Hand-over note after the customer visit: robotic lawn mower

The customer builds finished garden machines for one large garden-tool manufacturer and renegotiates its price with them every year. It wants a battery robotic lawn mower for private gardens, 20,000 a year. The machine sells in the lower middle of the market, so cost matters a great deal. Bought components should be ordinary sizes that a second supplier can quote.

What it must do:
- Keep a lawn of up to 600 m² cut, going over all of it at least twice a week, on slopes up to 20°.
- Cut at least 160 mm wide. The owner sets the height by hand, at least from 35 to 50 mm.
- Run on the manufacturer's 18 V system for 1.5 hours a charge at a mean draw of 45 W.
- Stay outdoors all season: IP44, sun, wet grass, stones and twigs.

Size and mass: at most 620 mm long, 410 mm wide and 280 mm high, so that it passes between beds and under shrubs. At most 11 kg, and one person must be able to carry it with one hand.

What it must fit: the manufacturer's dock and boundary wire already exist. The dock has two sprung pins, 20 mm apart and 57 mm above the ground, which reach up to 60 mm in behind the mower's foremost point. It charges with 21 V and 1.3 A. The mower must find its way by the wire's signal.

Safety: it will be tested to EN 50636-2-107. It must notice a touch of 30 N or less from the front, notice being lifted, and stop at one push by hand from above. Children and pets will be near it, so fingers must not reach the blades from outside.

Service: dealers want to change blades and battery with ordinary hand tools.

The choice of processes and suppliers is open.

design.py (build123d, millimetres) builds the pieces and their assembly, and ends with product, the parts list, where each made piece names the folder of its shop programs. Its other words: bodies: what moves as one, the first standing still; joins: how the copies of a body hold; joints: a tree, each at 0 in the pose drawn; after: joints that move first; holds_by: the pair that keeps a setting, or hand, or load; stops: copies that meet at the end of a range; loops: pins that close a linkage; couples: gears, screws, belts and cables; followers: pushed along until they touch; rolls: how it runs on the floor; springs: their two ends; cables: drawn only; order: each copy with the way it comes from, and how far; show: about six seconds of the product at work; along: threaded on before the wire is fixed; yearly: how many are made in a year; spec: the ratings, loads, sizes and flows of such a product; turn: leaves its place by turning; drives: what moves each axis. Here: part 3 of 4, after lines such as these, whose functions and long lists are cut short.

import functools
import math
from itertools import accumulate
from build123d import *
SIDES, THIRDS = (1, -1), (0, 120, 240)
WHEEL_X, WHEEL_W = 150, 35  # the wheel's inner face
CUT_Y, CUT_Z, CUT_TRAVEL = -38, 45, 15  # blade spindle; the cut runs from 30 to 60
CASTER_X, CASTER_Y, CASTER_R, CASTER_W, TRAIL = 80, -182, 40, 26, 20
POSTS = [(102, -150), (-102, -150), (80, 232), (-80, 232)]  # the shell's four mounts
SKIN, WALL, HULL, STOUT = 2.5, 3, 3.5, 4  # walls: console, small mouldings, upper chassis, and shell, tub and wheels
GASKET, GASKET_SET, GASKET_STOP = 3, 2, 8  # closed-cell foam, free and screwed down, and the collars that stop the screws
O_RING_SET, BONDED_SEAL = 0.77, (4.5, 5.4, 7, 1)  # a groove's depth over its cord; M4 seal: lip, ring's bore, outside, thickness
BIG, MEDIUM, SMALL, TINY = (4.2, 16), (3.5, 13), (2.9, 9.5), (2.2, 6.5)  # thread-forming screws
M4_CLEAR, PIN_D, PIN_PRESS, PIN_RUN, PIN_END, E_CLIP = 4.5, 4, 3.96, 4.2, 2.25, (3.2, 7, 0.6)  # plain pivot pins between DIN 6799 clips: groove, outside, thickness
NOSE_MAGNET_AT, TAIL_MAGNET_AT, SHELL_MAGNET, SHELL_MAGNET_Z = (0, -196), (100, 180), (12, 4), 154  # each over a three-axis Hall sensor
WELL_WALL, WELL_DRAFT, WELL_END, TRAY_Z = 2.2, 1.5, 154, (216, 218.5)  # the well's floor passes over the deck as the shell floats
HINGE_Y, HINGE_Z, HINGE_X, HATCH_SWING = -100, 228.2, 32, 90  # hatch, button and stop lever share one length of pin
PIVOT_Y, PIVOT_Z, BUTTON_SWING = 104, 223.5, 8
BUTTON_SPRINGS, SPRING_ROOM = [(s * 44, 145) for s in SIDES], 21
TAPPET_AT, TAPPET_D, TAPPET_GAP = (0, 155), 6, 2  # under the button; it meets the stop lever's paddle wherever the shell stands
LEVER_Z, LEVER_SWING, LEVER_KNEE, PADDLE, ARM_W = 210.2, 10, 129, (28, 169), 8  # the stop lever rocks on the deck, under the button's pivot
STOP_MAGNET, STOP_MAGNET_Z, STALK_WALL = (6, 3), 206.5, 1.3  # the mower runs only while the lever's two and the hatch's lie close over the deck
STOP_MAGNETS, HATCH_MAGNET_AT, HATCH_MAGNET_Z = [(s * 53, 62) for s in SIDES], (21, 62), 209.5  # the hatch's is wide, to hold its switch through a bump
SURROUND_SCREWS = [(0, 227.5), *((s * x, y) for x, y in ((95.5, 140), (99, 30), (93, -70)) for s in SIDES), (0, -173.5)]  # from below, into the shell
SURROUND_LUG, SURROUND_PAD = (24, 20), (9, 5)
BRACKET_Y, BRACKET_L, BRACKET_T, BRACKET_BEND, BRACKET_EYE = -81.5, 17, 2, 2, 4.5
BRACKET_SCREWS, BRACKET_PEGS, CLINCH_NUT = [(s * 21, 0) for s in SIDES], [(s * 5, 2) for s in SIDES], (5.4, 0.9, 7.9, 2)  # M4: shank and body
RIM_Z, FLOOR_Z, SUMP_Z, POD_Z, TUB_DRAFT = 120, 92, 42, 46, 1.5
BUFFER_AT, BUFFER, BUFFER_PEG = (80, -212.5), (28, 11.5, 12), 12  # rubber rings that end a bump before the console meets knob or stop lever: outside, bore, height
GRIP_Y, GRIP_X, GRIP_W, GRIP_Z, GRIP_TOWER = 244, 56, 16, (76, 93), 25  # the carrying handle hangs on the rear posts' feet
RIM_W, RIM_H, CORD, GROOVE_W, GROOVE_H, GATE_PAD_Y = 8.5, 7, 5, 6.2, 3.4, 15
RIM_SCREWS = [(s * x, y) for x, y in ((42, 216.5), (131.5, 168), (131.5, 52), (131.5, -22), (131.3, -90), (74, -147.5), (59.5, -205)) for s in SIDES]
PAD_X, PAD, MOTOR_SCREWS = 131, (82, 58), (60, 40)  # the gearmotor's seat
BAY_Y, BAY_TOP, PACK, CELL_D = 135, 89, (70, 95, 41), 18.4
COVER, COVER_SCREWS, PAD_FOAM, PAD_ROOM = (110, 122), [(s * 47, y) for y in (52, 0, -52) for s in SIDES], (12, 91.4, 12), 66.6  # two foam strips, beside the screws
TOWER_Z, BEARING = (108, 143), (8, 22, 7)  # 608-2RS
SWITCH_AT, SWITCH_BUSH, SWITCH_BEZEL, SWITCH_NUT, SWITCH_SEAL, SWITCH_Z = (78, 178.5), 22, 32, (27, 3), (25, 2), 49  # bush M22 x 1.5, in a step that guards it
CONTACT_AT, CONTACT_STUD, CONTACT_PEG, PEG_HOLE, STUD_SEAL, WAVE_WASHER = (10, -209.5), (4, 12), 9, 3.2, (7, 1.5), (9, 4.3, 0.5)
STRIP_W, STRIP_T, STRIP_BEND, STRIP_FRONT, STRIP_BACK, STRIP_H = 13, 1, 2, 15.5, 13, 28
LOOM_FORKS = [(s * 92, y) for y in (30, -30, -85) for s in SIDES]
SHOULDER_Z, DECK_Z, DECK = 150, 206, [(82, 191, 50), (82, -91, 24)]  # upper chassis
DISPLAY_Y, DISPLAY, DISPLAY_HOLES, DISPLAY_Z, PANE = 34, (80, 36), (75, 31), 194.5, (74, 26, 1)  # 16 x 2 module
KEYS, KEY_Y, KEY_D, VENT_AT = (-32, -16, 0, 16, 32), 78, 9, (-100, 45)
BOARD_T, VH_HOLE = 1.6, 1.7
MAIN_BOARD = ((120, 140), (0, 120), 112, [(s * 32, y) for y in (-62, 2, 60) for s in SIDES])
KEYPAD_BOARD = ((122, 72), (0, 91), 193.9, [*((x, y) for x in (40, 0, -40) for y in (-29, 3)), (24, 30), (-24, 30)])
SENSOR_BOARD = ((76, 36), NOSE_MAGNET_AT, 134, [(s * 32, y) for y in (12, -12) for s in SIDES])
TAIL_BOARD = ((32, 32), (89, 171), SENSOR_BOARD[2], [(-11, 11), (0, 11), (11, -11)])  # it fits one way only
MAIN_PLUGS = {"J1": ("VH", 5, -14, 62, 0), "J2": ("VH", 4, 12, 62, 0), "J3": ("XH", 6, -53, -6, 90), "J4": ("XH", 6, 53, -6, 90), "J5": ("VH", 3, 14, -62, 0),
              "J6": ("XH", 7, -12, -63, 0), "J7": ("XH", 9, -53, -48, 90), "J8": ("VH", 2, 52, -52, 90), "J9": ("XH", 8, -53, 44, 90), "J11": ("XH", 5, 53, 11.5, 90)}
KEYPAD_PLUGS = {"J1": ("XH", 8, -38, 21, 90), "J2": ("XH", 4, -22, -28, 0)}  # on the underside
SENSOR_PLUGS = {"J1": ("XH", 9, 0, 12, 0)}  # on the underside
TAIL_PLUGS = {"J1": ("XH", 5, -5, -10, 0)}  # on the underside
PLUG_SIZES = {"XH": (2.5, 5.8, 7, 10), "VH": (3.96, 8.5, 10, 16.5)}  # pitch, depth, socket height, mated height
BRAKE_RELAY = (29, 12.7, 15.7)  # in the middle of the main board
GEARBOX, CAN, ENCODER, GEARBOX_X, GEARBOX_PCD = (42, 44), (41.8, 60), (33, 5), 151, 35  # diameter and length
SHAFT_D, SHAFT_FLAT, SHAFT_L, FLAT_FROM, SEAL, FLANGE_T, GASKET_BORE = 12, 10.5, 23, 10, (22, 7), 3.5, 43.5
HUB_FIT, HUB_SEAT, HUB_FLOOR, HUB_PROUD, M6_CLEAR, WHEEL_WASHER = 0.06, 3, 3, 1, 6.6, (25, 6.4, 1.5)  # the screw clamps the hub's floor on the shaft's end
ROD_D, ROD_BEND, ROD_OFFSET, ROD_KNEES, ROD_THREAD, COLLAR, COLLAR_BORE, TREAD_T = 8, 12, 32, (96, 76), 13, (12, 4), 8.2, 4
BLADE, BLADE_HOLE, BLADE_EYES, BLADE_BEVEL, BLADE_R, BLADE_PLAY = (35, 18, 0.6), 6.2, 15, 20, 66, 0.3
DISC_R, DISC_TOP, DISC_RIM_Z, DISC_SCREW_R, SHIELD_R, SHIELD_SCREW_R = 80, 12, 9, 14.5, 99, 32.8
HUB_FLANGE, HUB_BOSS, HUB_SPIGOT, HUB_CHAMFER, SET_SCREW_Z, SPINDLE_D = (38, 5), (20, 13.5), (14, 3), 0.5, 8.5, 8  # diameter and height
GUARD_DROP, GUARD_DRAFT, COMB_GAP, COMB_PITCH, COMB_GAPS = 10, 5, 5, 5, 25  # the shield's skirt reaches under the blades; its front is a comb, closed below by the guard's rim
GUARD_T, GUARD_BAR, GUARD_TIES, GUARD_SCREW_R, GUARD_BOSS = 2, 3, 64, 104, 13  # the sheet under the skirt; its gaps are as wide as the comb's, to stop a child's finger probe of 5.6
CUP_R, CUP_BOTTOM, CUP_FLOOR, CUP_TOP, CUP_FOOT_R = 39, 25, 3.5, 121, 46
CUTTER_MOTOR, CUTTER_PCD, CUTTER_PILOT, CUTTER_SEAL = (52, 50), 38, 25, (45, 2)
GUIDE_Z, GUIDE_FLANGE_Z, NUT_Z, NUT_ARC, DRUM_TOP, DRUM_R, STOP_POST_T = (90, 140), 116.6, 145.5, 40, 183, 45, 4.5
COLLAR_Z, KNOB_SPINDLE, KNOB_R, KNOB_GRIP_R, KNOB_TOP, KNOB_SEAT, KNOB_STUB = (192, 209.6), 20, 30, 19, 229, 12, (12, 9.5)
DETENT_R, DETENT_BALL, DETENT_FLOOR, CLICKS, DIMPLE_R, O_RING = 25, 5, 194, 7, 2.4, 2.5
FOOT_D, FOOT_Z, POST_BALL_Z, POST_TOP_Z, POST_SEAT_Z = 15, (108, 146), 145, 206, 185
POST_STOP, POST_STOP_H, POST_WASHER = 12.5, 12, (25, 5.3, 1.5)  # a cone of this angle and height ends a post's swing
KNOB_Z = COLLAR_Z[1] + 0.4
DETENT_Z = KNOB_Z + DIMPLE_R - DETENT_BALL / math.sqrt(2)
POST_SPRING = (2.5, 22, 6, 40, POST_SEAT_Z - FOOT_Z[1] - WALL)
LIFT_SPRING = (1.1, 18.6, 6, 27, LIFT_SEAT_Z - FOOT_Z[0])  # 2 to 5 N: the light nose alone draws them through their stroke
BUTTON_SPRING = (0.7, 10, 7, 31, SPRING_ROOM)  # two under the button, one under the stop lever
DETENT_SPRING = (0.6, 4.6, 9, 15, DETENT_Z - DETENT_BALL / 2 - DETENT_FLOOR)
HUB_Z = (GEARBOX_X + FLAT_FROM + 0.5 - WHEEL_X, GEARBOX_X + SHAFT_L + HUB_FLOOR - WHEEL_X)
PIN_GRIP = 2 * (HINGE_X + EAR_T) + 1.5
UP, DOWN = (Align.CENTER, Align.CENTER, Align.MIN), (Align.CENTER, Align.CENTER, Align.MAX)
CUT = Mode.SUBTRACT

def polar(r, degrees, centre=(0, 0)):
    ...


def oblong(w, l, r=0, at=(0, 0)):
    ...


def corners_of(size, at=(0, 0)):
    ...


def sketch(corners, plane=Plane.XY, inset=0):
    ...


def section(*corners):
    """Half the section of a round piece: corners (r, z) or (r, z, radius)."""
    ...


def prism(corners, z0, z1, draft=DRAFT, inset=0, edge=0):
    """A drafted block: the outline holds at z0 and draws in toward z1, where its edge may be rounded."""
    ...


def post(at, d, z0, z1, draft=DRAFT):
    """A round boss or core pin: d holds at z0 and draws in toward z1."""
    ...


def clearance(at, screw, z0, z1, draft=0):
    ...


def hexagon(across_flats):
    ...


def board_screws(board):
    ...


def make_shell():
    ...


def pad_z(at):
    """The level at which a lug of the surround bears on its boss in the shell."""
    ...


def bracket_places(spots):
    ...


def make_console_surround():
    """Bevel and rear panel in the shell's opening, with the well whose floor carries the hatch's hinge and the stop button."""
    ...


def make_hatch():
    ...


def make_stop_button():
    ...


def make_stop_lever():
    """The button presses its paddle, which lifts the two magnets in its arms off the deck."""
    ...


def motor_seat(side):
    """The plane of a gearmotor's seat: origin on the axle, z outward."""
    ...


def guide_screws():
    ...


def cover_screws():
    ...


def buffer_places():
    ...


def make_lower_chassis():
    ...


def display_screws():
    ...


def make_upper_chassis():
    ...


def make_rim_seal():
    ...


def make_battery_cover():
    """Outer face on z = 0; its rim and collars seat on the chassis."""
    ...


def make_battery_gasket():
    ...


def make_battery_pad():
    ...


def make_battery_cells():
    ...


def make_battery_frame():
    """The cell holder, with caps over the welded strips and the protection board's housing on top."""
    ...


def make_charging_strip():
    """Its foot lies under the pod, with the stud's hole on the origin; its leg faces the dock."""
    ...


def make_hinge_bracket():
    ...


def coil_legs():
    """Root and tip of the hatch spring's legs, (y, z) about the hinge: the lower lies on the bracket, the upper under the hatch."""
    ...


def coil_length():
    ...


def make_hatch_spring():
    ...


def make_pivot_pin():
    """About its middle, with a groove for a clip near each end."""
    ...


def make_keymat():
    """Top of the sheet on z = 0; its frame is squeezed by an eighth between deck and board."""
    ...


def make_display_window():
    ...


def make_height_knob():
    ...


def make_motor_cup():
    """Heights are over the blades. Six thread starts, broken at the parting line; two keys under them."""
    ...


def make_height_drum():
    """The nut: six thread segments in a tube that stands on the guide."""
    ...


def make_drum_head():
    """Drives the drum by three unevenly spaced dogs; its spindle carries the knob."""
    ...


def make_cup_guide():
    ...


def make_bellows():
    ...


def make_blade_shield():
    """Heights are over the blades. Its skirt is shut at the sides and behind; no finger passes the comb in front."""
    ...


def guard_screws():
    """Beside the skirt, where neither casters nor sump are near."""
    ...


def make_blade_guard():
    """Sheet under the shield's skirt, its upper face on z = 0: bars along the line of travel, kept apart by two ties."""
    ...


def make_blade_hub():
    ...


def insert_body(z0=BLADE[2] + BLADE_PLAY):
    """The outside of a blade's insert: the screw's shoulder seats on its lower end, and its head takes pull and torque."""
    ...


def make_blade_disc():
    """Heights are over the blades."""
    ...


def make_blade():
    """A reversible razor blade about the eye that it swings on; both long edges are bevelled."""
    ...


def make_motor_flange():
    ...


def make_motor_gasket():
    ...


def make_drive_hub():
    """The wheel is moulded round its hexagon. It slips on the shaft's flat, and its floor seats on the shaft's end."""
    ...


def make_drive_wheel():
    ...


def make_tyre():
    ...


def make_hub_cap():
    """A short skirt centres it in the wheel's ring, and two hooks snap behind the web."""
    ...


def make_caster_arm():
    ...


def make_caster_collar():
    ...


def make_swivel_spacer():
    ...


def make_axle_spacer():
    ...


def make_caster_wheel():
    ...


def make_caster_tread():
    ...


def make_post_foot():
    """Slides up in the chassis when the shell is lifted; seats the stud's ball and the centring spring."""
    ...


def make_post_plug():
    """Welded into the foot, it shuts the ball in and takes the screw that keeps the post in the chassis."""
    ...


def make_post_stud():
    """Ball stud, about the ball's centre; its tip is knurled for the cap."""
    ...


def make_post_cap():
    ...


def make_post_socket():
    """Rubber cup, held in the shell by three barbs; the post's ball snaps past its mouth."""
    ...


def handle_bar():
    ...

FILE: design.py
def make_carrying_handle():
    """A channel between two towers that are screwed under the rear posts' feet. It lifts the shell's tail, which stops the blades, and then bears on the chassis."""
    (z0, z1), top, bar = GRIP_Z, FOOT_Z[0], handle_bar()
    towers = [post(at, GRIP_TOWER, z1, z) for at in POSTS[2:] for z in (z0, top)]
    with BuildPart() as handle:
        add(prism(bar, z1, z0, edge=5))
        add(prism(bar, z1, z0 + WALL, inset=WALL, edge=2), mode=CUT)
        add(towers)
        add([post(at, GRIP_TOWER - 2 * WALL, z0, top - HULL) for at in POSTS[2:]] + [clearance(at, BIG, top - HULL, top) for at in POSTS[2:]], mode=CUT)
        add([post((s * GRIP_X / 2, GRIP_Y), 4, z0, z0 + WALL, 0) for s in (-1, 0, 1)], mode=CUT)  # drains
    return handle.part


def make_bump_buffer():
    return ring(*BUFFER)


def coil_spring(size):
    wire, outside, _, _, length = size
    with BuildPart() as spring:
        Cylinder(outside / 2, length, align=UP)
        Hole(outside / 2 - wire)
    return spring.part


def make_post_spring():
    return coil_spring(POST_SPRING)


def make_lift_spring():
    return coil_spring(LIFT_SPRING)


def make_button_spring():
    return coil_spring(BUTTON_SPRING)


def make_detent_spring():
    return coil_spring(DETENT_SPRING)


# ================================================================ boards
def bare_board(board):
    with BuildPart() as pcb:
        extrude(sketch(oblong(*board[0], 3)), BOARD_T)
        with Locations(*board[3]):
            Hole(1.6)
    return pcb.part


def make_main_board():
    with BuildPart() as pcb:
        add(bare_board(MAIN_BOARD))
        for _, poles, x, y, turn in (plug for plug in MAIN_PLUGS.values() if plug[0] == "VH"):  # for the pins of the power plugs
            with Locations(Location((x, y), turn)):
                with GridLocations(PLUG_SIZES["VH"][0], 0, poles, 1):
                    Hole(VH_HOLE / 2)
    return pcb.part


def make_keypad_board():
    return bare_board(KEYPAD_BOARD)


def make_sensor_board():
    return bare_board(SENSOR_BOARD)


def make_tail_board():
    return bare_board(TAIL_BOARD)


# ================================================================ bought parts
def make_gearbox():
    """Face on z = 0, shaft toward +z."""
    with BuildPart() as box:
        Cylinder(GEARBOX[0] / 2, GEARBOX[1], align=DOWN)
        chamfer(box.edges().filter_by(GeomType.CIRCLE), 0.4)
        for z in (-9, -GEARBOX[1] + 3):  # joints of bearing cover, ring gear and motor flange
            add(post((0, 0), GEARBOX[0] + 1, z, z - 0.5, 0) - post((0, 0), GEARBOX[0] - 0.8, z, z - 0.5, 0), mode=CUT)
        Cylinder(SEAL[0] / 2 - 0.05, 2, align=UP)
        with PolarLocations(GEARBOX_PCD / 2, 4, 45):
            Cylinder(2, 8, align=DOWN, mode=CUT)
        Cylinder(SHAFT_D / 2 + 0.05, 40, mode=CUT)
    return box.part


def make_wheel_motor():
    end = -GEARBOX[1] - CAN[1]
    with BuildPart() as motor:
        add(post((0, 0), CAN[0], end, -GEARBOX[1], 0))
        fillet(motor.edges().group_by(Axis.Z)[0], 1.2)
        add(post((0, 0), ENCODER[0], end, end - ENCODER[1], 0))
        with Locations((0, ENCODER[0] / 2, end - ENCODER[1] / 2)):
            Box(14, 6, ENCODER[1] - 0.4)  # six-way plug
    return motor.part


def make_wheel_shaft():
    with BuildPart() as shaft:
        add(post((0, 0), SHAFT_D, -20, SHAFT_L, 0))
        chamfer(shaft.edges().group_by(Axis.Z)[-1], 0.6)
        with Locations((SHAFT_FLAT, 0, FLAT_FROM)):
            Box(SHAFT_D, SHAFT_D, SHAFT_L, align=UP, mode=CUT)
        add(post((0, 0), 6, SHAFT_L, SHAFT_L - 16, 0), mode=CUT)
    return shaft.part


def make_lip_seal():
    r, h, w = SHAFT_D / 2, (SEAL[0] + 0.1 - SHAFT_D) / 2, SEAL[1]
    ring = [(0.93, 0), (1, 0.1), (1, 0.9), (0.93, 1), (0.76, 1), (0.72, 0.95), (0.72, 0.28)]
    lip = [(0.3, 0.28), (0.25, 0.42), (0.36, 0.6), (0.36, 0.88), (0.3, 0.95), (0.23, 0.95), (0, 0.72), (0.205, 0.28), (0.22, 0)]
    with BuildPart() as seal:
        revolve(section(*((r + a * h, b * w) for a, b in ring), *((r + a * w, b * w) for a, b in lip)), Axis.Z)
    return seal.part


def make_blade_motor():
    """Face on z = 0, shaft toward -z."""
    d, length = CUTTER_MOTOR
    with BuildPart() as motor:
        revolve(section((0, -2), (CUTTER_PILOT / 2, -2), (CUTTER_PILOT / 2, 0), (d / 2, 0), (d / 2, 10), (d / 2 - 0.5, 10), (d / 2 - 0.5, length - 14), (d / 2, length - 14), (d / 2, length - 3, 2), (11, length - 3), (10, length), (0, length)), Axis.Z)
        with PolarLocations(CUTTER_PCD / 2, 4, 45):
            Cylinder(2, 8, align=UP, mode=CUT)
        add(post((0, 0), SPINDLE_D + 0.1, -2, 30, 0), mode=CUT)
    return motor.part


def make_blade_motor_shaft():
    tip = DISC_TOP - CUP_BOTTOM - CUP_FLOOR
    with BuildPart() as shaft:
        add(post((0, 0), SPINDLE_D - 0.02, tip, 30, 0))
        chamfer(shaft.edges().group_by(Axis.Z)[0], 0.4)
        with Locations((SPINDLE_D - 1, 0, tip)):
            Box(SPINDLE_D, SPINDLE_D, 12, align=UP, mode=CUT)
        add(post((0, 0), 4, tip, tip + 10, 0), mode=CUT)
    return shaft.part


def make_display_board():
    """A 1602 module with its I2C backpack; the board's front lies on z = 0."""
    with BuildPart() as board:
        Box(*DISPLAY, BOARD_T, align=DOWN)
        with GridLocations(*DISPLAY_HOLES, 2, 2):
            Hole(1.25)
        for at, size in (((-13, 15.5, -1.6), (40.6, 2.5, 2.5)), ((-13, 7.8, -4.1), (41.5, 19, 1.6)), ((-6, 6.8, -5.7), (6.5, 6.5, 4.8)), ((-19, 6.8, -5.7), (7.5, 10.3, 2.4)), ((-29, 7.8, -5.7), (5, 10.2, 5))):
            with Locations(at):
                Box(*size, align=DOWN)
    return board.part


def make_display_glass():
    with BuildPart() as glass:
        Box(71.3, 24.3, 7.6, align=UP)
        with Locations((0, 0, 7.6)):
            Box(64.5, 16, 0.5, align=DOWN, mode=CUT)
    return glass.part


def make_switch_nut():
    with BuildPart() as nut:
        extrude(sketch(hexagon(SWITCH_NUT[0])), SWITCH_NUT[1])
        Hole(SWITCH_BUSH / 2)
    return nut.part


def make_switch_body():
    """Sealed round rocker switch with a threaded bush; the panel's front lies on z = 0."""
    r, bezel = SWITCH_BUSH / 2, SWITCH_BEZEL / 2
    with BuildPart() as body:
        revolve(section((0, 2), (bezel, 2, 1), (bezel, 0), (r, 0), (r, -13), (r - 1, -14), (0, -14)), Axis.Z)
        Sphere(8.5, mode=CUT)
        with Locations((0, -3.5, -14), (0, 3.5, -14)):
            Box(4.8, 0.8, 8, align=DOWN)
    return body.part


def make_switch_rocker():
    with BuildPart() as rocker:
        Sphere(8.3)
        extrude(sketch([(0, 1.8), (12, 6.2), (12, 12), (-12, 12), (-12, 1.8)], Plane.YZ), 12, both=True, mode=CUT)
    return rocker.part


def jst_plug(series, poles):
    """A JST header with its keyed plug in it."""
    pitch, depth, socket, mated = PLUG_SIZES[series]
    with BuildPart() as plug:
        Box((poles + 1) * pitch - 0.2, depth, socket, align=UP)
        Box(poles * pitch + 0.6, depth - 1.6, mated, align=UP)
        with Locations((0, depth / 2 - 1, socket)):
            Box(pitch, 2, mated - socket - 1, align=UP)  # latch
        with Locations((0, 0, mated)):
            with GridLocations(pitch, 0, poles, 1):
                Box(0.7 * pitch, 0.7 * pitch, 1, align=DOWN, mode=CUT)
    return plug.part


def make_brake_relay():
    with BuildPart() as relay:
        Box(*BRAKE_RELAY, align=UP)
    return relay.part


def make_ring_terminal():
    """M4, its barrel bent up."""
    with BuildPart() as terminal:
        Cylinder(4, 0.8, align=UP)
        with Locations((0, 5, 0)):
            Box(4, 8, 0.8, align=UP)
        add(post((0, 7.5), 4.2, 0, 11, 0))
        Hole(2.15)
    return terminal.part


def make_contact_stud():
    """Self-clinching; its head lies flush with the strip's face at z = 0."""
    with BuildPart() as stud:
        Cylinder(CONTACT_STUD[0] / 2, CONTACT_STUD[1], align=UP)
        chamfer(stud.edges().group_by(Axis.Z)[-1], 0.45)
    return stud.part


def make_clinch_nut():
    """Self-clinching M4; its body stands on the sheet at z = 0."""
    shank, deep, body, high = CLINCH_NUT
    with BuildPart() as nut:
        Cylinder(body / 2, high, align=UP)
        Cylinder(shank / 2, deep, align=DOWN)
        Hole(2)
    return nut.part


def make_seal_lip():
    """The rubber of a bonded seal; it stands proud of the steel ring until the screw is tight."""
    r, web, t = BONDED_SEAL[0] / 2, BONDED_SEAL[1] / 2 - 0.01, BONDED_SEAL[3]
    side = [(r, 0.3), (r + 0.1, -0.15), (r + 0.25, -0.15), (web, 0)]
    with BuildPart() as lip:
        revolve(section(*side, *((x, t - z) for x, z in side[::-1])), Axis.Z)
    return lip.part


def tapping_screw(d, length):
    head, high = 1.9 * d, 0.83 * d
    with BuildPart() as screw:
        revolve(section((0, -length), (0.1 * d, -length), (d / 2, 0.8 * d - length), (d / 2, 0), (head / 2, 0), (head / 2, high, 0.45 * high), (0, high)), Axis.Z)
        extrude(sketch([polar(0.46 * d if k % 2 else 0.33 * d, 30 * k) for k in range(12)], Plane.XY.offset(high)), -0.45 * high, mode=CUT)
    return screw.part


def button_screw(d, length):
    """ISO 7380."""
    head, high = 1.9 * d if d < 6 else 10.5, 0.55 * d
    with BuildPart() as screw:
        revolve(section((0, -length), (0.39 * d, -length), (d / 2, 0.12 * d - length), (d / 2, 0), (head / 2, 0), (head / 2, 0.15 * high), (0.4 * head, 0.7 * high, d / 2), (0.42 * d, high), (0, high)), Axis.Z)
        extrude(sketch(hexagon(2.5 if d < 6 else 4), Plane.XY.offset(high)), -0.6 * high, mode=CUT)
    return screw.part


def make_blade_screw():
    """Low-head shoulder screw; the shoulder seats on z = 0 and the thread points to -z."""
    shoulder = BLADE[2] + BLADE_PLAY
    with BuildPart() as screw:
        revolve(section((0, -6), (1.6, -6), (2, -5.5), (2, 0), (BLADE_HOLE / 2 - 0.1, 0), (BLADE_HOLE / 2 - 0.1, shoulder), (5.5, shoulder), (5.5, shoulder + 0.8), (3, shoulder + 2.4), (0, shoulder + 2.4)), Axis.Z)
        extrude(sketch(hexagon(3), Plane.XY.offset(shoulder + 2.4)), -1.8, mode=CUT)
    return screw.part


def make_set_screw():
    with BuildPart() as screw:
        revolve(section((0, -6), (1.5, -6), (2, -5.5), (2, 0), (0, 0)), Axis.Z)
        extrude(sketch(hexagon(2)), -2, mode=CUT)
    return screw.part


def lock_nut(d, flats, body, high):
    """ISO 10511."""
    with BuildPart() as nut:
        extrude(sketch(hexagon(flats)), body)
        revolve(section((0, 0), (flats / 2, 0), (0.6 * flats, 0.1 * flats), (0.6 * flats, body - 0.1 * flats), (flats / 2, body), (0, body)), Axis.Z, mode=Mode.INTERSECT)
        add(post((0, 0), 0.94 * flats, body, high, 18))
        Hole(d / 2)
    return nut.part


def ring(outside, bore, height):
    with BuildPart() as part:
        Cylinder(outside / 2, height, align=UP)
        if bore:
            Hole(bore / 2)
    return part.part


def make_insert():
    with BuildPart() as insert:
        add(insert_body())
        Hole(2)
    return insert.part


def o_ring(bore, cord):
    with BuildPart() as seal:
        Torus((bore + cord) / 2, cord / 2)
    return seal.part


def make_detent_ball():
    with BuildPart() as ball:
        Sphere(DETENT_BALL / 2)
    return ball.part


def make_e_clip():
    """DIN 6799, open toward +x."""
    groove, outside, t = E_CLIP
    with BuildPart() as clip:
        add(ring(outside, groove, t))
        with Locations((outside / 2, 0)):
            Box(outside, 2.7, t, align=UP, mode=CUT)
    return clip.part


def make_bearing_outer():
    bore, outside, width = BEARING
    with BuildPart() as outer:
        revolve(section((6.3, 0.3), (9.4, 0.3), (9.4, 0), (outside / 2, 0, 0.3), (outside / 2, width, 0.3), (9.4, width), (9.4, width - 0.3), (6.3, width - 0.3)), Axis.Z)
    return outer.part


# ================================================================ places
FLIP, ACROSS = Rot(180, 0, 0), Rot(0, 90, 0)
CUTTER, SPINDLE = Pos(0, CUT_Y, CUT_Z), Pos(0, CUT_Y, 0)
SWIVELS = [Pos(s * CASTER_X, CASTER_Y, 0) for s in SIDES]
CASTER_AXLES = [at * Pos(0, TRAIL, CASTER_R) * ACROSS for at in SWIVELS]
CONTACTS = [Pos(s * CONTACT_AT[0], CONTACT_AT[1], POD_Z) for s in SIDES]
COVER_Z, FLANGE_X, TERMINAL_Z = SUMP_Z - GASKET_SET - WALL, PAD_X + GASKET_SET, STOUT + WAVE_WASHER[2]
BOARDS = {"Main board": (MAIN_BOARD, MAIN_PLUGS), "Keypad board": (KEYPAD_BOARD, KEYPAD_PLUGS), "Sensor board": (SENSOR_BOARD, SENSOR_PLUGS), "Tail board": (TAIL_BOARD, TAIL_PLUGS)}
PLUGS = [(name, ref, *plug[:2]) for name, (_, plugs) in BOARDS.items() for ref, plug in plugs.items()]


def axle(side, x):
    return motor_seat(side).location * Pos(0, 0, x - PAD_X)


def blade_eye(angle, z=0):
    return CUTTER * Rot(0, 0, angle) * Pos(BLADE_R, 0, z)


def plug_place(name, ref):
    (_, centre, z, _), (_, _, x, y, turn) = BOARDS[name][0], BOARDS[name][1][ref]
    return Pos(*centre) * (Pos(x, y, z + BOARD_T) if name == "Main board" else Pos(x, y, z) * FLIP) * Rot(0, 0, turn)


def plugs_of(series, poles):
    plug = jst_plug(series, poles)
    return [plug_place(name, ref) * plug for name, ref, *kind in PLUGS if kind == [series, poles]]


def plug_copy(name, ref):
    series, poles = BOARDS[name][1][ref][:2]
    return f"Plug {series}{poles}-{[p[:2] for p in PLUGS if p[2:] == (series, poles)].index((name, ref)) + 1}"


if __name__ == "__main__":
    big, medium, small, tiny = (tapping_screw(*size) for size in (BIG, MEDIUM, SMALL, TINY))
    m4x8, m4x10, m6x16 = (button_screw(*size) for size in ((4, 8), (4, 10), (6, 16)))
    m4_nut, m8_nut, wheel_washer = lock_nut(4, 7, 3.2, 5), lock_nut(8, 13, 6.8, 9.2), ring(*WHEEL_WASHER)
    inner_ring, outer_ring, insert = ring(12.5, BEARING[0], BEARING[2]), make_bearing_outer(), make_insert()
    flange, gasket, gearbox, motor, shaft, lip_seal = make_motor_flange(), make_motor_gasket(), make_gearbox(), make_wheel_motor(), make_wheel_shaft(), make_lip_seal()
    hub, wheel, tyre, hub_cap = make_drive_hub(), make_drive_wheel(), make_tyre(), make_hub_cap()
    arm, collar, swivel_spacer, axle_spacer, caster, tread = make_caster_arm(), make_caster_collar(), make_swivel_spacer(), make_axle_spacer(), make_caster_wheel(), make_caster_tread()
    foot, plug, stud, cap, socket = make_post_foot(), make_post_plug(), make_post_stud(), make_post_cap(), make_post_socket()
    post_spring, lift_spring, button_spring = make_post_spring(), make_lift_spring(), make_button_spring()
    blade, blade_screw, strip, terminal, stud_seal = make_blade(), make_blade_screw(), make_charging_strip(), make_ring_terminal(), o_ring(*STUD_SEAL)
    contact_stud, wave_washer, post_washer = make_contact_stud(), ring(*WAVE_WASHER), ring(*POST_WASHER)
    seal_ring, seal_lip, on_seal = ring(BONDED_SEAL[2], BONDED_SEAL[1], BONDED_SEAL[3]), make_seal_lip(), Pos(0, 0, BONDED_SEAL[3])
    shell_magnet, stop_magnet = (ring(d, 0, height) for d, height in (SHELL_MAGNET, STOP_MAGNET))
    pivot_pin, e_clip, clinch_nut, pad, buffer = make_pivot_pin(), make_e_clip(), make_clinch_nut(), make_battery_pad(), make_bump_buffer()
    pins = [Pos(0, HINGE_Y, HINGE_Z) * Rot(0, -90, 0), Pos(0, PIVOT_Y, PIVOT_Z) * ACROSS, Pos(0, PIVOT_Y, LEVER_Z) * ACROSS]  # hatch, button, stop lever
    gearbox_seats = [axle(s, GEARBOX_X + FLANGE_T) * Pos(*polar(GEARBOX_PCD / 2, 45 + 90 * k)) for s in SIDES for k in range(4)]
    swivel_seats = [at * Pos(0, 0, z) for at in SWIVELS for z in (TOWER_Z[0], TOWER_Z[1] - BEARING[2])]
    axle_seats = [at * Pos(0, 0, z) for at in CASTER_AXLES for z in (CASTER_W / 2 - BEARING[2], -CASTER_W / 2)]
    assembly = Compound(children=[
        # skin
        Pos() * make_shell(),  # Shell-1
        Pos() * make_console_surround(),  # Console surround-1
        Pos() * make_hatch(),  # Hatch-1
        Pos() * make_stop_button(),  # Stop button-1
        *[Pos(*at, SHELL_MAGNET_Z) * shell_magnet for at in (NOSE_MAGNET_AT, TAIL_MAGNET_AT)],  # Shell magnet
        Pos(*HATCH_MAGNET_AT, HATCH_MAGNET_Z) * shell_magnet,  # Hatch magnet-1
        *[Pos(*at, pad_z(at) - SURROUND_PAD[1]) * FLIP * medium for at in SURROUND_SCREWS],  # Surround screw
        pins[0] * pivot_pin,  # Hatch pin-1
        pins[1] * pivot_pin,  # Button pin-1
        pins[2] * pivot_pin,  # Lever pin-1
        *[at * Pos(0, 0, z) * e_clip for at in pins for z in (PIN_GRIP / 2, -PIN_GRIP / 2 - E_CLIP[2])],  # Pin clip
        Pos(0, BRACKET_Y, TRAY_Z[1]) * make_hinge_bracket(),  # Hinge bracket-1
        *[Pos(*at, TRAY_Z[1] + BRACKET_T) * clinch_nut for at in bracket_places(BRACKET_SCREWS)],  # Bracket nut
        *[Pos(*at, TRAY_Z[0]) * FLIP * m4x8 for at in bracket_places(BRACKET_SCREWS)],  # Bracket screw
        Pos(0, HINGE_Y, HINGE_Z) * make_hatch_spring(),  # Hatch spring-1
        *[Pos(*at, z) * button_spring for at, z in (*((at, TRAY_Z[1]) for at in BUTTON_SPRINGS), (TAPPET_AT, DECK_Z))],  # Button spring
        Pos() * make_stop_lever(),  # Stop lever-1
        *[Pos(*at, STOP_MAGNET_Z) * stop_magnet for at in STOP_MAGNETS],  # Stop magnet
        # chassis
        Pos() * make_lower_chassis(),  # Lower chassis-1
        Pos() * make_upper_chassis(),  # Upper chassis-1
        Pos(0, 0, RIM_Z - GROOVE_H + CORD / 2) * make_rim_seal(),  # Rim seal-1
        *[Pos(*at, RIM_Z + HULL) * big for at in RIM_SCREWS],  # Rim screw
        Pos(*VENT_AT, SHOULDER_Z) * ring(14, 0, 0.3),  # Vent patch-1
        *[at * seal_ring for at in gearbox_seats],  # Seal ring
        *[at * seal_lip for at in gearbox_seats],  # Seal lip
        *[Pos(*at, RIM_Z) * buffer for at in buffer_places()],  # Bump buffer
        # supply
        Pos(0, BAY_Y, BAY_TOP - PACK[2]) * make_battery_cells(),  # Battery cells-1
        Pos(0, BAY_Y, BAY_TOP - PACK[2]) * make_battery_frame(),  # Battery frame-1
        *[Pos(s * (PAD_ROOM - PAD_FOAM[0] - 0.2) / 2, BAY_Y, COVER_Z + WALL) * pad for s in SIDES],  # Battery pad
        Pos(0, BAY_Y, COVER_Z + WALL) * make_battery_gasket(),  # Battery gasket-1
        Pos(0, BAY_Y, COVER_Z) * make_battery_cover(),  # Battery cover-1
        *[Pos(*at, COVER_Z) * FLIP * big for at in cover_screws()],  # Cover screw
        Pos(*SWITCH_AT, SWITCH_Z) * FLIP * make_switch_body(),  # Main switch-1
        Pos(*SWITCH_AT, SWITCH_Z) * FLIP * make_switch_rocker(),  # Switch rocker-1
        Pos(*SWITCH_AT, SWITCH_Z + O_RING_SET * SWITCH_SEAL[1] / 2) * o_ring(*SWITCH_SEAL),  # Switch O-ring-1
        Pos(*SWITCH_AT, SWITCH_Z + STOUT) * make_switch_nut(),  # Switch nut-1
        *[at * Pos(0, 0, O_RING_SET * STUD_SEAL[1] / 2) * stud_seal for at in CONTACTS],  # Stud O-ring
        *[at * strip for at in CONTACTS],  # Charging strip
        *[at * Pos(0, 0, -STRIP_T) * contact_stud for at in CONTACTS],  # Contact stud
        *[at * Pos(0, 0, STOUT) * wave_washer for at in CONTACTS],  # Wave washer
        *[at * Pos(0, 0, TERMINAL_Z) * terminal for at in CONTACTS],  # Ring terminal
        *[at * Pos(0, 0, TERMINAL_Z + 0.8) * m4_nut for at in CONTACTS],  # Contact nut
        # boards and controls
        Pos(*MAIN_BOARD[1], MAIN_BOARD[2]) * make_main_board(),  # Main board-1
        Pos(*KEYPAD_BOARD[1], KEYPAD_BOARD[2]) * make_keypad_board(),  # Keypad board-1
        Pos(*SENSOR_BOARD[1], SENSOR_BOARD[2]) * make_sensor_board(),  # Sensor board-1
        Pos(*TAIL_BOARD[1], TAIL_BOARD[2]) * make_tail_board(),  # Tail board-1
        *[Pos(*at, MAIN_BOARD[2] + BOARD_T) * small for at in board_screws(MAIN_BOARD)],  # Main board screw
        *[Pos(*at, KEYPAD_BOARD[2]) * FLIP * small for at in board_screws(KEYPAD_BOARD)],  # Keypad screw
        *[Pos(*at, SENSOR_BOARD[2] + BOARD_T) * small for at in board_screws(SENSOR_BOARD)],  # Sensor board screw
        *[Pos(*at, TAIL_BOARD[2]) * FLIP * small for at in board_screws(TAIL_BOARD)],  # Tail board screw
        *plugs_of("VH", 2),  # Plug VH2
        *plugs_of("VH", 3),  # Plug VH3
        *plugs_of("VH", 4),  # Plug VH4
        *plugs_of("VH", 5),  # Plug VH5
        *plugs_of("XH", 4),  # Plug XH4
        *plugs_of("XH", 5),  # Plug XH5
        *plugs_of("XH", 6),  # Plug XH6
        *plugs_of("XH", 7),  # Plug XH7
        *plugs_of("XH", 8),  # Plug XH8
        *plugs_of("XH", 9),  # Plug XH9
        Pos(*MAIN_BOARD[1], MAIN_BOARD[2] + BOARD_T) * make_brake_relay(),  # Brake relay-1
        Pos(0, KEY_Y, DECK_Z - HULL) * make_keymat(),  # Keymat-1
        Pos(0, DISPLAY_Y, DISPLAY_Z) * make_display_board(),  # Display board-1
        Pos(0, DISPLAY_Y, DISPLAY_Z) * make_display_glass(),  # Display glass-1
        *[Pos(*at, DISPLAY_Z - BOARD_T) * FLIP * tiny for at in display_screws()],  # Display screw
        Pos(0, DISPLAY_Y, DECK_Z - PANE[2]) * make_display_window(),  # Display window-1
        # drive wheels
        *[axle(s, PAD_X) * gasket for s in SIDES],  # Motor gasket
        *[axle(s, FLANGE_X) * flange for s in SIDES],  # Motor flange
        *[axle(s, FLANGE_X + FLANGE_T) * Pos(*at) * big for s in SIDES for at in corners_of(MOTOR_SCREWS)],  # Flange screw
        *[axle(s, GEARBOX_X) * gearbox for s in SIDES],  # Wheel gearbox
        *[axle(s, GEARBOX_X) * motor for s in SIDES],  # Wheel motor
        *[axle(s, GEARBOX_X) * shaft for s in SIDES],  # Wheel shaft
        *[at * on_seal * m4x10 for at in gearbox_seats],  # Gearbox screw, thread lock
        *[axle(s, GEARBOX_X + 2.5) * lip_seal for s in SIDES],  # Shaft seal
        *[axle(s, WHEEL_X) * hub for s in SIDES],  # Drive hub
        *[axle(s, WHEEL_X) * wheel for s in SIDES],  # Drive wheel
        *[axle(s, WHEEL_X) * tyre for s in SIDES],  # Tyre
        *[axle(s, WHEEL_X + HUB_Z[1]) * wheel_washer for s in SIDES],  # Wheel washer
        *[axle(s, WHEEL_X + HUB_Z[1] + WHEEL_WASHER[2]) * m6x16 for s in SIDES],  # Wheel screw, thread lock
        *[axle(s, WHEEL_X) * hub_cap for s in SIDES],  # Hub cap
        # casters
        *[at * arm for at in SWIVELS],  # Caster arm
        *[at * outer_ring for at in swivel_seats + axle_seats],  # Bearing outer ring
        *[at * inner_ring for at in swivel_seats + axle_seats],  # Bearing inner ring
        *[at * Pos(0, 0, TOWER_Z[0] + BEARING[2]) * swivel_spacer for at in SWIVELS],  # Swivel spacer
        *[at * Pos(0, 0, BEARING[2] - CASTER_W / 2) * axle_spacer for at in CASTER_AXLES],  # Axle spacer
        *[at * collar for a, b in zip(SWIVELS, CASTER_AXLES) for at in (a * Pos(0, 0, TOWER_Z[0] - COLLAR[1]), b * Pos(0, 0, CASTER_W / 2), a * Pos(0, 0, TOWER_Z[1]), b * Pos(0, 0, -CASTER_W / 2 - COLLAR[1]))],  # Caster collar

        *[at * m8_nut for a, b in zip(SWIVELS, CASTER_AXLES) for at in (a * Pos(0, 0, TOWER_Z[1] + COLLAR[1]), b * FLIP * Pos(0, 0, CASTER_W / 2 + COLLAR[1]))],  # Caster nut
        *[at * caster for at in CASTER_AXLES],  # Caster wheel
        *[at * tread for at in CASTER_AXLES],  # Caster tread
        # screw lift
        SPINDLE * make_bellows(),  # Bellows-1
        SPINDLE * make_cup_guide(),  # Cup guide-1
        *[Pos(*at, GUIDE_FLANGE_Z + WALL) * big for at in guide_screws()],  # Guide screw
        SPINDLE * make_height_drum(),  # Height drum-1
        SPINDLE * make_drum_head(),  # Drum head-1
        SPINDLE * Pos(0, 0, COLLAR_Z[1] - O_RING / 2 - 0.1) * o_ring(KNOB_SPINDLE, O_RING),  # Knob O-ring-1
        SPINDLE * Pos(0, 0, KNOB_Z) * make_height_knob(),  # Height knob-1
        SPINDLE * Pos(0, 0, KNOB_Z + KNOB_SEAT + SKIN) * medium,  # Knob screw-1
        SPINDLE * Pos(0, DETENT_R, DETENT_FLOOR) * make_detent_spring(),  # Detent spring-1
        SPINDLE * Pos(0, DETENT_R, DETENT_Z) * make_detent_ball(),  # Detent ball-1
        # cutter
        CUTTER * make_motor_cup(),  # Motor cup-1
        CUTTER * Pos(0, 0, CUP_BOTTOM + CUP_FLOOR - O_RING_SET * CUTTER_SEAL[1] / 2) * o_ring(*CUTTER_SEAL),  # Motor O-ring-1
        CUTTER * Pos(0, 0, CUP_BOTTOM + CUP_FLOOR) * make_blade_motor(),  # Blade motor-1
        CUTTER * Pos(0, 0, CUP_BOTTOM + CUP_FLOOR) * make_blade_motor_shaft(),  # Blade motor shaft-1
        *[CUTTER * Pos(*polar(CUTTER_PCD / 2, 45 + 90 * k), CUP_BOTTOM) * FLIP * m4x10 for k in range(4)],  # Blade motor screw, thread lock
        CUTTER * make_blade_shield(),  # Blade shield-1
        *[CUTTER * Pos(*polar(SHIELD_SCREW_R, 60 + a), CUP_BOTTOM - WALL) * FLIP * medium for a in THIRDS],  # Shield screw
        CUTTER * Pos(0, 0, DISC_TOP) * make_blade_hub(),  # Blade hub-1
        CUTTER * Pos(SPINDLE_D / 2 + 5, 0, DISC_TOP + SET_SCREW_Z) * ACROSS * make_set_screw(),  # Set screw, thread lock-1
        CUTTER * Pos(0, 0, DISC_TOP - HUB_SPIGOT[1]) * FLIP * m4x10,  # Hub screw, thread lock-1
        CUTTER * make_blade_disc(),  # Blade disc-1
        *[CUTTER * Pos(*polar(DISC_SCREW_R, 60 + a), DISC_TOP - WALL) * FLIP * m4x8 for a in THIRDS],  # Disc screw, thread lock
        *[blade_eye(a) * insert for a in THIRDS],  # Blade insert
        *[blade_eye(a) * blade for a in THIRDS],  # Blade
        *[blade_eye(a, BLADE[2] + BLADE_PLAY) * FLIP * blade_screw for a in THIRDS],  # Blade screw, thread lock
        *[CUTTER * Pos(*at, -GUARD_DROP - BLADE[2] - BLADE_PLAY) * insert for at in guard_screws()],  # Guard insert
        CUTTER * Pos(0, 0, -GUARD_DROP) * make_blade_guard(),  # Blade guard-1
        *[CUTTER * Pos(*at, -GUARD_DROP - GUARD_T) * FLIP * m4x8 for at in guard_screws()],  # Guard screw, thread lock
        # shell posts
        *[Pos(*at) * foot for at in POSTS],  # Post foot
        *[Pos(*at) * plug for at in POSTS],  # Post plug
        *[Pos(*at, POST_BALL_Z) * stud for at in POSTS],  # Post stud
        *[Pos(*at) * cap for at in POSTS],  # Post cap
        *[Pos(*at) * socket for at in POSTS],  # Post socket
        *[Pos(*at, FOOT_Z[1] + WALL) * post_spring for at in POSTS],  # Post spring
        *[Pos(*at, FOOT_Z[0]) * lift_spring for at in POSTS],  # Lift spring
        *[Pos(*at, FOOT_Z[0]) * FLIP * post_washer for at in POSTS[:2]],  # Post washer
        Pos() * make_carrying_handle(),  # Carrying handle-1
        *[Pos(*at, FOOT_Z[0] - (POST_WASHER[2] if at in POSTS[:2] else HULL)) * FLIP * big for at in POSTS],  # Post screw
    ])


# ================================================================ product
X, Y, Z, XN, YN, ZN = [1, 0, 0], [0, 1, 0], [0, 0, 1], [-1, 0, 0], [0, -1, 0], [0, 0, -1]
GREY, BLACK = "#4a5352 plastic", "#202425 plastic"
WHEELS = [(1, "left", X), (2, "right", XN)]


def copies(name, *numbers):
    return [f"{name}-{k}" for k in numbers]


def every(name, count):
    return copies(name, *range(1, count + 1))


def one(*names):
    return [f"{name}-1" for name in names]


def made(material, finish, *names, **words):
    return {name: {"folder": name.lower().replace(" ", "_"), "material": material, "finish": finish, **words} for name in names}


def bought(what, *names, **words):
    return {name: {"bought": what, **words} for name in names}


def thread(d, pitch, start, end, male=False):
    return {"male": male, "d": d, "pitch": pitch, "from": list(start), "to": list(end)}


def put(what, way, travel=30, **words):
    return {"put": [what] if isinstance(what, str) else what, "from": way, "travel": travel, **words}


def group(name, first, *steps):
    return {"group": name, "steps": [{"put": [first] if isinstance(first, str) else first}, *steps]}


def bearing(k):
    return [f"Bearing outer ring-{k}", f"Bearing inner ring-{k}"]


def seals(*numbers):
    return copies("Seal ring", *numbers) + copies("Seal lip", *numbers)


def board_steps(name, way, *more):
    return [group(name.lower(), f"{name}-1", put([*(plug_copy(name, ref) for ref in BOARDS[name][1]), *more], way, 20))]


def gearmotor_steps(k, out):
    back, four = [-c for c in out], range(4 * k - 3, 4 * k + 1)
    return [group(f"gearmotor {k}", f"Motor flange-{k}", put([f"Wheel gearbox-{k}", f"Wheel motor-{k}", f"Wheel shaft-{k}"], back, 50), put(seals(*four), out), put(copies("Gearbox screw, thread lock", *four), out), put(f"Shaft seal-{k}", out), put(f"Motor gasket-{k}", back, 110)),
            put(f"@gearmotor {k}", out, 120), put(copies("Flange screw", *four), out)]


def wheel_steps(k, out):
    return [group(f"wheel {k}", f"Drive hub-{k}", put(f"Drive wheel-{k}", out), put(f"Tyre-{k}", out, 40)), put(f"@wheel {k}", out, 40), put(f"Wheel washer-{k}", out), put(f"Wheel screw, thread lock-{k}", out), put(f"Hub cap-{k}", out)]


def caster_steps(k):
    low, high, near, far, collar = 2 * k - 1, 2 * k, 2 * k + 3, 2 * k + 4, 4 * k - 3
    return [group(f"caster wheel {k}", f"Caster wheel-{k}", put(f"Caster tread-{k}", X), put(bearing(near), X), put(f"Axle spacer-{k}", XN), put(bearing(far), XN)),
            group(f"caster {k}", f"Caster arm-{k}", put(f"Caster collar-{collar}", Z, 60), put(f"Caster collar-{collar + 1}", XN, 50), put(f"@caster wheel {k}", XN, 50), put(f"Caster collar-{collar + 3}", XN), put(f"Caster nut-{high}", XN)),
            put(bearing(low), ZN), put(f"Swivel spacer-{k}", Z, 40), put(bearing(high), Z), put(f"@caster {k}", ZN, 130), put(f"Caster collar-{collar + 2}", Z), put(f"Caster nut-{low}", Z)]


def post_steps(k):
    return [group(f"post {k}", f"Post foot-{k}", put(f"Post stud-{k}", ZN, 100), put(f"Post plug-{k}", ZN, 40), put(f"Post spring-{k}", Z, 70), put(f"Post cap-{k}", Z)),
            put(f"@post {k}", Z, 50), put(f"Lift spring-{k}", ZN)]


def plug_top(name, ref, along=0):
    return tuple((plug_place(name, ref) * Pos(along, 0, PLUG_SIZES[BOARDS[name][1][ref][0]][3])).position)


def cable(d, finish, *points):
    """A lead through points (x, y, z[, body]); a direction in front of or behind the list holds at that end."""
    first, *points, last = points
    ways = [first, *(list((Vector(c[:3]) - Vector(b[:3])).normalized() + (Vector(b[:3]) - Vector(a[:3])).normalized()) for a, b, c in zip(points, points[1:], points[2:])), last]
    return {"d": d, "finish": finish + " rubber", "through": [[p[3] if len(p) > 3 else "chassis", [round(c, 2) for c in p[:3]], [round(c, 3) for c in Vector(*way).normalized()]] for p, way in zip(points, ways)]}


def down_to(ref, along=0):
    return plug_top("Main board", ref, along), ZN


def through_forks(side, z):
    return [(x, y, FLOOR_Z + STOUT + z) for x, y in LOOM_FORKS[::-1] if x * side > 0]


# A 755-size can gives 45 mN m at 6950 rpm on 2.5 A; through 139:1 at 72% that is 4.5 N m at 50 rpm, and the bridge's limit of 3 A gives 5.2.
WHEEL_DRIVE = "planetary gear motor 42 mm, 18 V, 60 rpm unloaded, 4.5 N m at 50 rpm, 139:1, can 42 x 60, Hall encoder, shaft 12, 4 x M4 on 35"
BLADE_DRIVE = "brushless motor 52 mm, 18 V, 50 W, 2800 rpm, 0.17 N m, Hall sensors, winding thermistor, sealed bearings"
BATTERY = "lithium-ion pack 18 V 5 Ah, 10 cells 18650 5S2P, with protection board and thermistor"
SEALED_BEARING, SEAL_WASHER = "ball bearing 608-2RS, 8 x 22 x 7, sealed", "bonded seal M4, 4.5 x 7 x 1, nitrile"
LCD, ROCKER = "character LCD 16 x 2 with I2C interface, 80 x 36, 5 V 30 mA", "sealed round rocker switch with threaded bush M22 x 1.5, on-off, 16 A, IP67"
PINS = ("Hatch pin", "Button pin", "Lever pin")
FEET = {1: "front feet", 2: "front feet", 3: "rear feet", 4: "rear feet"}
SEATED = {"nose lift": 0, "tail lift": 0}
MOTOR_TOP, MOTOR_LEAD_X = CUT_Z + CUP_BOTTOM + CUP_FLOOR + CUTTER_MOTOR[1], GEARBOX_X - GEARBOX[1] - CAN[1] - ENCODER[1] / 2
SPRING_TIPS = [[x, HINGE_Y + tip[0], HINGE_Z + tip[1]] for x, (_, tip, _) in zip((coil_length() / 2, -coil_length() / 2), coil_legs())]

product = {
    "name": "Robotic lawn mower",
    "yearly": 20000,
    "pieces": {
        **made("ASA", GREY, "Shell", "Console surround", "Hatch", "Hub cap"),
        **made("ASA", "#ff7a30 plastic", "Stop button"),
        **made("PP-GF30", BLACK, "Lower chassis", "Battery cover", "Drive wheel", "Caster wheel", "Blade shield", "Carrying handle"),
        **made("PC-ABS", "#33393a plastic", "Upper chassis", "Stop lever"),
        **made("ABS", "#ff7a30 plastic", "Height knob"),
        **made("PA6-GF30", BLACK, "Motor cup", "Cup guide", "Blade disc"),
        **made("acetal (POM)", "white plastic", "Height drum", "Drum head", "Post foot", "Post plug", "Post cap"),
        **made("TPE", "#1d2323 rubber", "Tyre", "Caster tread"),
        **made("rubber EPDM", "black rubber", "Bellows", "Post socket", "Bump buffer"),
        **made("silicone", "light grey rubber", "Keymat"),
        **made("foam", "dark grey rubber", "Battery pad", "Motor gasket", "Battery gasket"),
        **made("PC", "clear", "Display window"),
        **made("zinc", "zinc", "Drive hub", "Motor flange"),
        **made("aluminium 6061-T6", "aluminium", "Blade hub"),
        **made("stainless steel 420", "stainless steel", "Blade"),
        **made("brass C260", "nickel", "Charging strip"),
        **made("stainless steel 304", "stainless steel", "Hinge bracket", "Blade guard", "Caster arm", "Caster collar", "Swivel spacer", "Axle spacer", "Post stud", "Post spring", "Lift spring", "Button spring", "Detent spring"),
        **made("stainless steel 304", "stainless steel", *PINS, folder="pivot_pin"),
        **made("stainless spring steel 301", "stainless steel", "Hatch spring"),
        **made("FR4", "green plastic", *BOARDS),
        **bought("TAPPING 4.2x16", "Rim screw", "Cover screw", "Flange screw", "Guide screw", "Post screw", finish="stainless steel"),
        **bought("TAPPING 3.5x13", "Surround screw", "Shield screw", "Knob screw", finish="stainless steel"),
        **bought("TAPPING 2.9x9.5", "Main board screw", "Keypad screw", "Sensor board screw", "Tail board screw", finish="stainless steel"),
        **bought("TAPPING 2.2x6.5", "Display screw"),
        **bought("ISO7380 M4x8", "Disc screw, thread lock", "Guard screw, thread lock", "Bracket screw", finish="stainless steel"),
        **bought("CLINCH M4", "Bracket nut", finish="stainless steel"),  # the hardened grade, for stainless sheet
        **bought("ISO7380 M4x10", "Gearbox screw, thread lock", "Blade motor screw, thread lock", "Hub screw, thread lock", finish="stainless steel"),
        **bought("STUD M4x12", "Contact stud", finish="stainless steel"),
        **bought("DIN137 M4", "Wave washer"),
        **bought("ISO7380 M6x16", "Wheel screw, thread lock", finish="stainless steel"),
        **bought("ISO4026 M4x6", "Set screw, thread lock"),
        **bought("ISO10511 M4", "Contact nut"),
        **bought("ISO7040 M8", "Caster nut", finish="stainless steel"),
        **bought("large or penny washer M6, 25 x 1.5, stainless", "Wheel washer", material="stainless steel 304", finish="stainless steel", grams=5.4),
        **bought("large or penny washer M5, 25 x 1.5, stainless", "Post washer", material="stainless steel 304", finish="stainless steel", grams=5.5),
        **bought(SEAL_WASHER, "Seal ring", material="stainless steel 304", finish="stainless steel", grams=0.12),
        **bought(SEAL_WASHER, "Seal lip", material="rubber NBR", finish="black rubber", grams=0.01),
        **bought("DIN6799 3.2", "Pin clip", finish="stainless steel"),
        **bought("moulded-in threaded insert M4 x 8, knurled, with hexagon head 7", "Blade insert", "Guard insert", material="brass C360", finish="brass", grams=1.6, threads=[thread(4, 0.7, (0, 0, BLADE[2] + BLADE_PLAY), (0, 0, DISC_RIM_Z))]),
        **bought("low-head shoulder screw M4 for mower blades, shoulder 6 x 0.9", "Blade screw, thread lock", material="steel", finish="zinc steel", grams=2.2, threads=[thread(4, 0.7, (0, 0, 0), (0, 0, -6), True)]),
        **bought(SEALED_BEARING, "Bearing outer ring", material="steel", finish="steel", grams=8),
        **bought(SEALED_BEARING, "Bearing inner ring", material="steel", finish="steel", grams=4),
        **bought("BALL 5", "Detent ball"),
        **bought("MAGNET 12x4", "Shell magnet", "Hatch magnet"),
        **bought("MAGNET 6x3", "Stop magnet"),
        **bought("ORING 7x1.5", "Stud O-ring"),
        **bought("ORING 25x2", "Switch O-ring"),
        **bought("ORING 45x2", "Motor O-ring"),
        **bought("ORING 20x2.5", "Knob O-ring"),
        **bought("rotary shaft seal 12 x 22 x 7, type A, nbr", "Shaft seal", material="rubber NBR", finish="black rubber", grams=4.1),
        **bought("sponge sealing cord 5 mm, closed-cell EPDM, joined to a ring", "Rim seal", material="foam", finish="black rubber", grams=12),
        **bought("adhesive pressure vent 14 mm, membrane on a PET carrier", "Vent patch", material="PET", finish="white plastic", grams=0.1),
        **bought(WHEEL_DRIVE, "Wheel gearbox", material="steel", finish="steel", grams=330, threads=[thread(4, 0.7, (*polar(GEARBOX_PCD / 2, 45 + 90 * k), 0), (*polar(GEARBOX_PCD / 2, 45 + 90 * k), -8)) for k in range(4)]),
        **bought(WHEEL_DRIVE, "Wheel motor", material="steel", finish="zinc steel", grams=310),
        **bought(WHEEL_DRIVE, "Wheel shaft", material="steel", finish="steel", grams=33, threads=[thread(6, 1, (0, 0, SHAFT_L), (0, 0, SHAFT_L - 16))]),
        **bought(BLADE_DRIVE, "Blade motor", material="aluminium", finish="black paint", grams=450, threads=[thread(4, 0.7, (*polar(CUTTER_PCD / 2, 45 + 90 * k), 0), (*polar(CUTTER_PCD / 2, 45 + 90 * k), 8)) for k in range(4)]),
        **bought(BLADE_DRIVE, "Blade motor shaft", material="steel", finish="steel", grams=18, threads=[thread(4, 0.7, (0, 0, DISC_TOP - CUP_BOTTOM - CUP_FLOOR), (0, 0, DISC_TOP - CUP_BOTTOM - CUP_FLOOR + 10))]),
        **bought(BATTERY, "Battery cells", material="steel", finish="#2f6fb5 plastic", grams=470),
        **bought(BATTERY, "Battery frame", material="ABS", finish="black plastic", grams=100),
        **bought(LCD, "Display board", material="FR4", finish="green plastic", grams=17),
        **bought(LCD, "Display glass", material="glass", finish="#7f9a55 plastic", grams=19),
        **bought(ROCKER, "Main switch", material="PA6", finish="black plastic", grams=8, threads=[thread(SWITCH_BUSH, 1.5, (0, 0, 0), (0, 0, -14), True)]),
        **bought("thin panel nut M22x1.5, hexagon 27, 3 thick, brass", "Switch nut", material="brass", finish="nickel", grams=7, threads=[thread(SWITCH_BUSH, 1.5, (0, 0, 0), (0, 0, SWITCH_NUT[1]))]),
        **bought(ROCKER, "Switch rocker", material="PA6", finish="red plastic", grams=1),
        **bought("crimp ring terminal M4, 0.5-1.5 mm2", "Ring terminal", material="copper", finish="tin", grams=0.9),
        **bought("power relay, two changeover contacts 8 A, coil 5 V 0.4 W, 29 x 12.7 x 15.7", "Brake relay", material="PA6", finish="black plastic", grams=14),
        **{f"Plug {series}{poles}": {"bought": f"JST {series} header with plug, {poles} poles, {10 if series == 'VH' else 3} A", "material": "PA6", "finish": "white plastic", "grams": poles * (0.7 if series == "VH" else 0.2)} for _, _, series, poles in PLUGS},
    },
    "bodies": {
        "chassis": one("Lower chassis"),
        **{f"{side} wheel": [f"{name}-{k}" for name in ("Wheel shaft", "Drive hub", "Drive wheel", "Tyre", "Wheel washer", "Wheel screw, thread lock", "Hub cap")] for k, side, _ in WHEELS},
        **{f"{side} caster": [f"Caster arm-{k}", f"Swivel spacer-{k}", f"Axle spacer-{k}", *copies("Caster collar", *range(4 * k - 3, 4 * k + 1)), *copies("Caster nut", 2 * k - 1, 2 * k),
                              *copies("Bearing inner ring", 2 * k - 1, 2 * k, 2 * k + 3, 2 * k + 4)] for k, side, _ in WHEELS},
        **{f"{side} caster wheel": [f"Caster wheel-{k}", f"Caster tread-{k}", *copies("Bearing outer ring", 2 * k + 3, 2 * k + 4)] for k, side, _ in WHEELS},
        "knob": one("Height knob", "Knob screw", "Drum head", "Height drum"),
        "detent": one("Detent ball"),
        "cup": [*one("Motor cup", "Motor O-ring", "Blade motor", "Blade shield", "Blade guard"), *every("Blade motor screw, thread lock", 4), *every("Shield screw", 3), *every("Guard insert", 4), *every("Guard screw, thread lock", 4)],
        "disc": [*one("Blade motor shaft", "Blade hub", "Set screw, thread lock", "Hub screw, thread lock", "Blade disc"), *every("Disc screw, thread lock", 3), *every("Blade insert", 3), *every("Blade screw, thread lock", 3)],
        **{f"blade {k}": [f"Blade-{k}"] for k in (1, 2, 3)},
        "front feet": [copy for name in ("Post foot", "Post plug", "Post washer", "Post screw") for copy in copies(name, 1, 2)],
        "rear feet": [*(copy for name in ("Post foot", "Post plug", "Post screw") for copy in copies(name, 3, 4)), "Carrying handle-1"],
        **{f"post {k}": [f"Post stud-{k}", f"Post cap-{k}"] for k in (1, 2, 3, 4)},
        "shell": [*one("Shell", "Console surround", "Hinge bracket"), *every("Shell magnet", 2), *every("Post socket", 4), *every("Surround screw", len(SURROUND_SCREWS)),
                  *every("Bracket nut", 2), *every("Bracket screw", 2), *one(*PINS[:2]), *every("Pin clip", 4)],
        "hatch": one("Hatch", "Hatch magnet"),
        "button": one("Stop button"),
        "lever": one("Stop lever") + every("Stop magnet", 2),
        "rocker": one("Switch rocker"),
    },
    "joins": [
        *[[f"{name}-{k}", on, how] for k in (1, 2) for name, on, how in (("Shell magnet", "Shell-1", "glue"), ("Stop magnet", "Stop lever-1", "glue"), ("Bracket nut", "Hinge bracket-1", "press"), ("Bump buffer", "Lower chassis-1", "press"))],
        ["Hatch magnet-1", "Hatch-1", "glue"], ["Button pin-1", "Console surround-1", "press"], ["Lever pin-1", "Upper chassis-1", "press"], *[[f"Pin clip-{k}", f"{PINS[(k - 1) // 2]}-1", "snap"] for k in range(1, 7)],
        ["Display window-1", "Upper chassis-1", "glue"], ["Vent patch-1", "Upper chassis-1", "glue"],
        ["Knob O-ring-1", "Upper chassis-1", "press"],
        *[[f"Contact stud-{k}", f"Charging strip-{k}", "press"] for k in (1, 2)],
        *[[plug_copy(name, ref), f"{name}-1", "solder"] for name, ref, _, _ in PLUGS], ["Brake relay-1", "Main board-1", "solder"],
        *[[f"Blade insert-{k}", "Blade disc-1", "overmould"] for k in (1, 2, 3)],
        *[[f"Guard insert-{k}", "Blade shield-1", "overmould"] for k in (1, 2, 3, 4)],
        *[[f"Bearing outer ring-{k}", "Lower chassis-1" if k < 5 else f"Caster wheel-{(k - 3) // 2}", "press"] for k in range(1, 9)],
        *[[f"{a}-{k}", f"{b}-{k}", how] for k in (1, 2) for a, b, how in (("Drive wheel", "Drive hub", "overmould"), ("Tyre", "Drive wheel", "overmould"), ("Caster tread", "Caster wheel", "overmould"), ("Hub cap", "Drive wheel", "snap"), ("Shaft seal", "Motor flange", "press"))],
        *[[f"Caster collar-{4 * k - n}", f"Caster arm-{k}", "weld"] for k in (1, 2) for n in (3, 2)],
        *[join for k in (1, 2, 3, 4) for join in ([f"Post plug-{k}", f"Post foot-{k}", "weld"], [f"Post stud-{k}", f"Post cap-{k}", "press"], [f"Post socket-{k}", "Shell-1", "press"])],  # the plug is welded by ultrasound
    ],
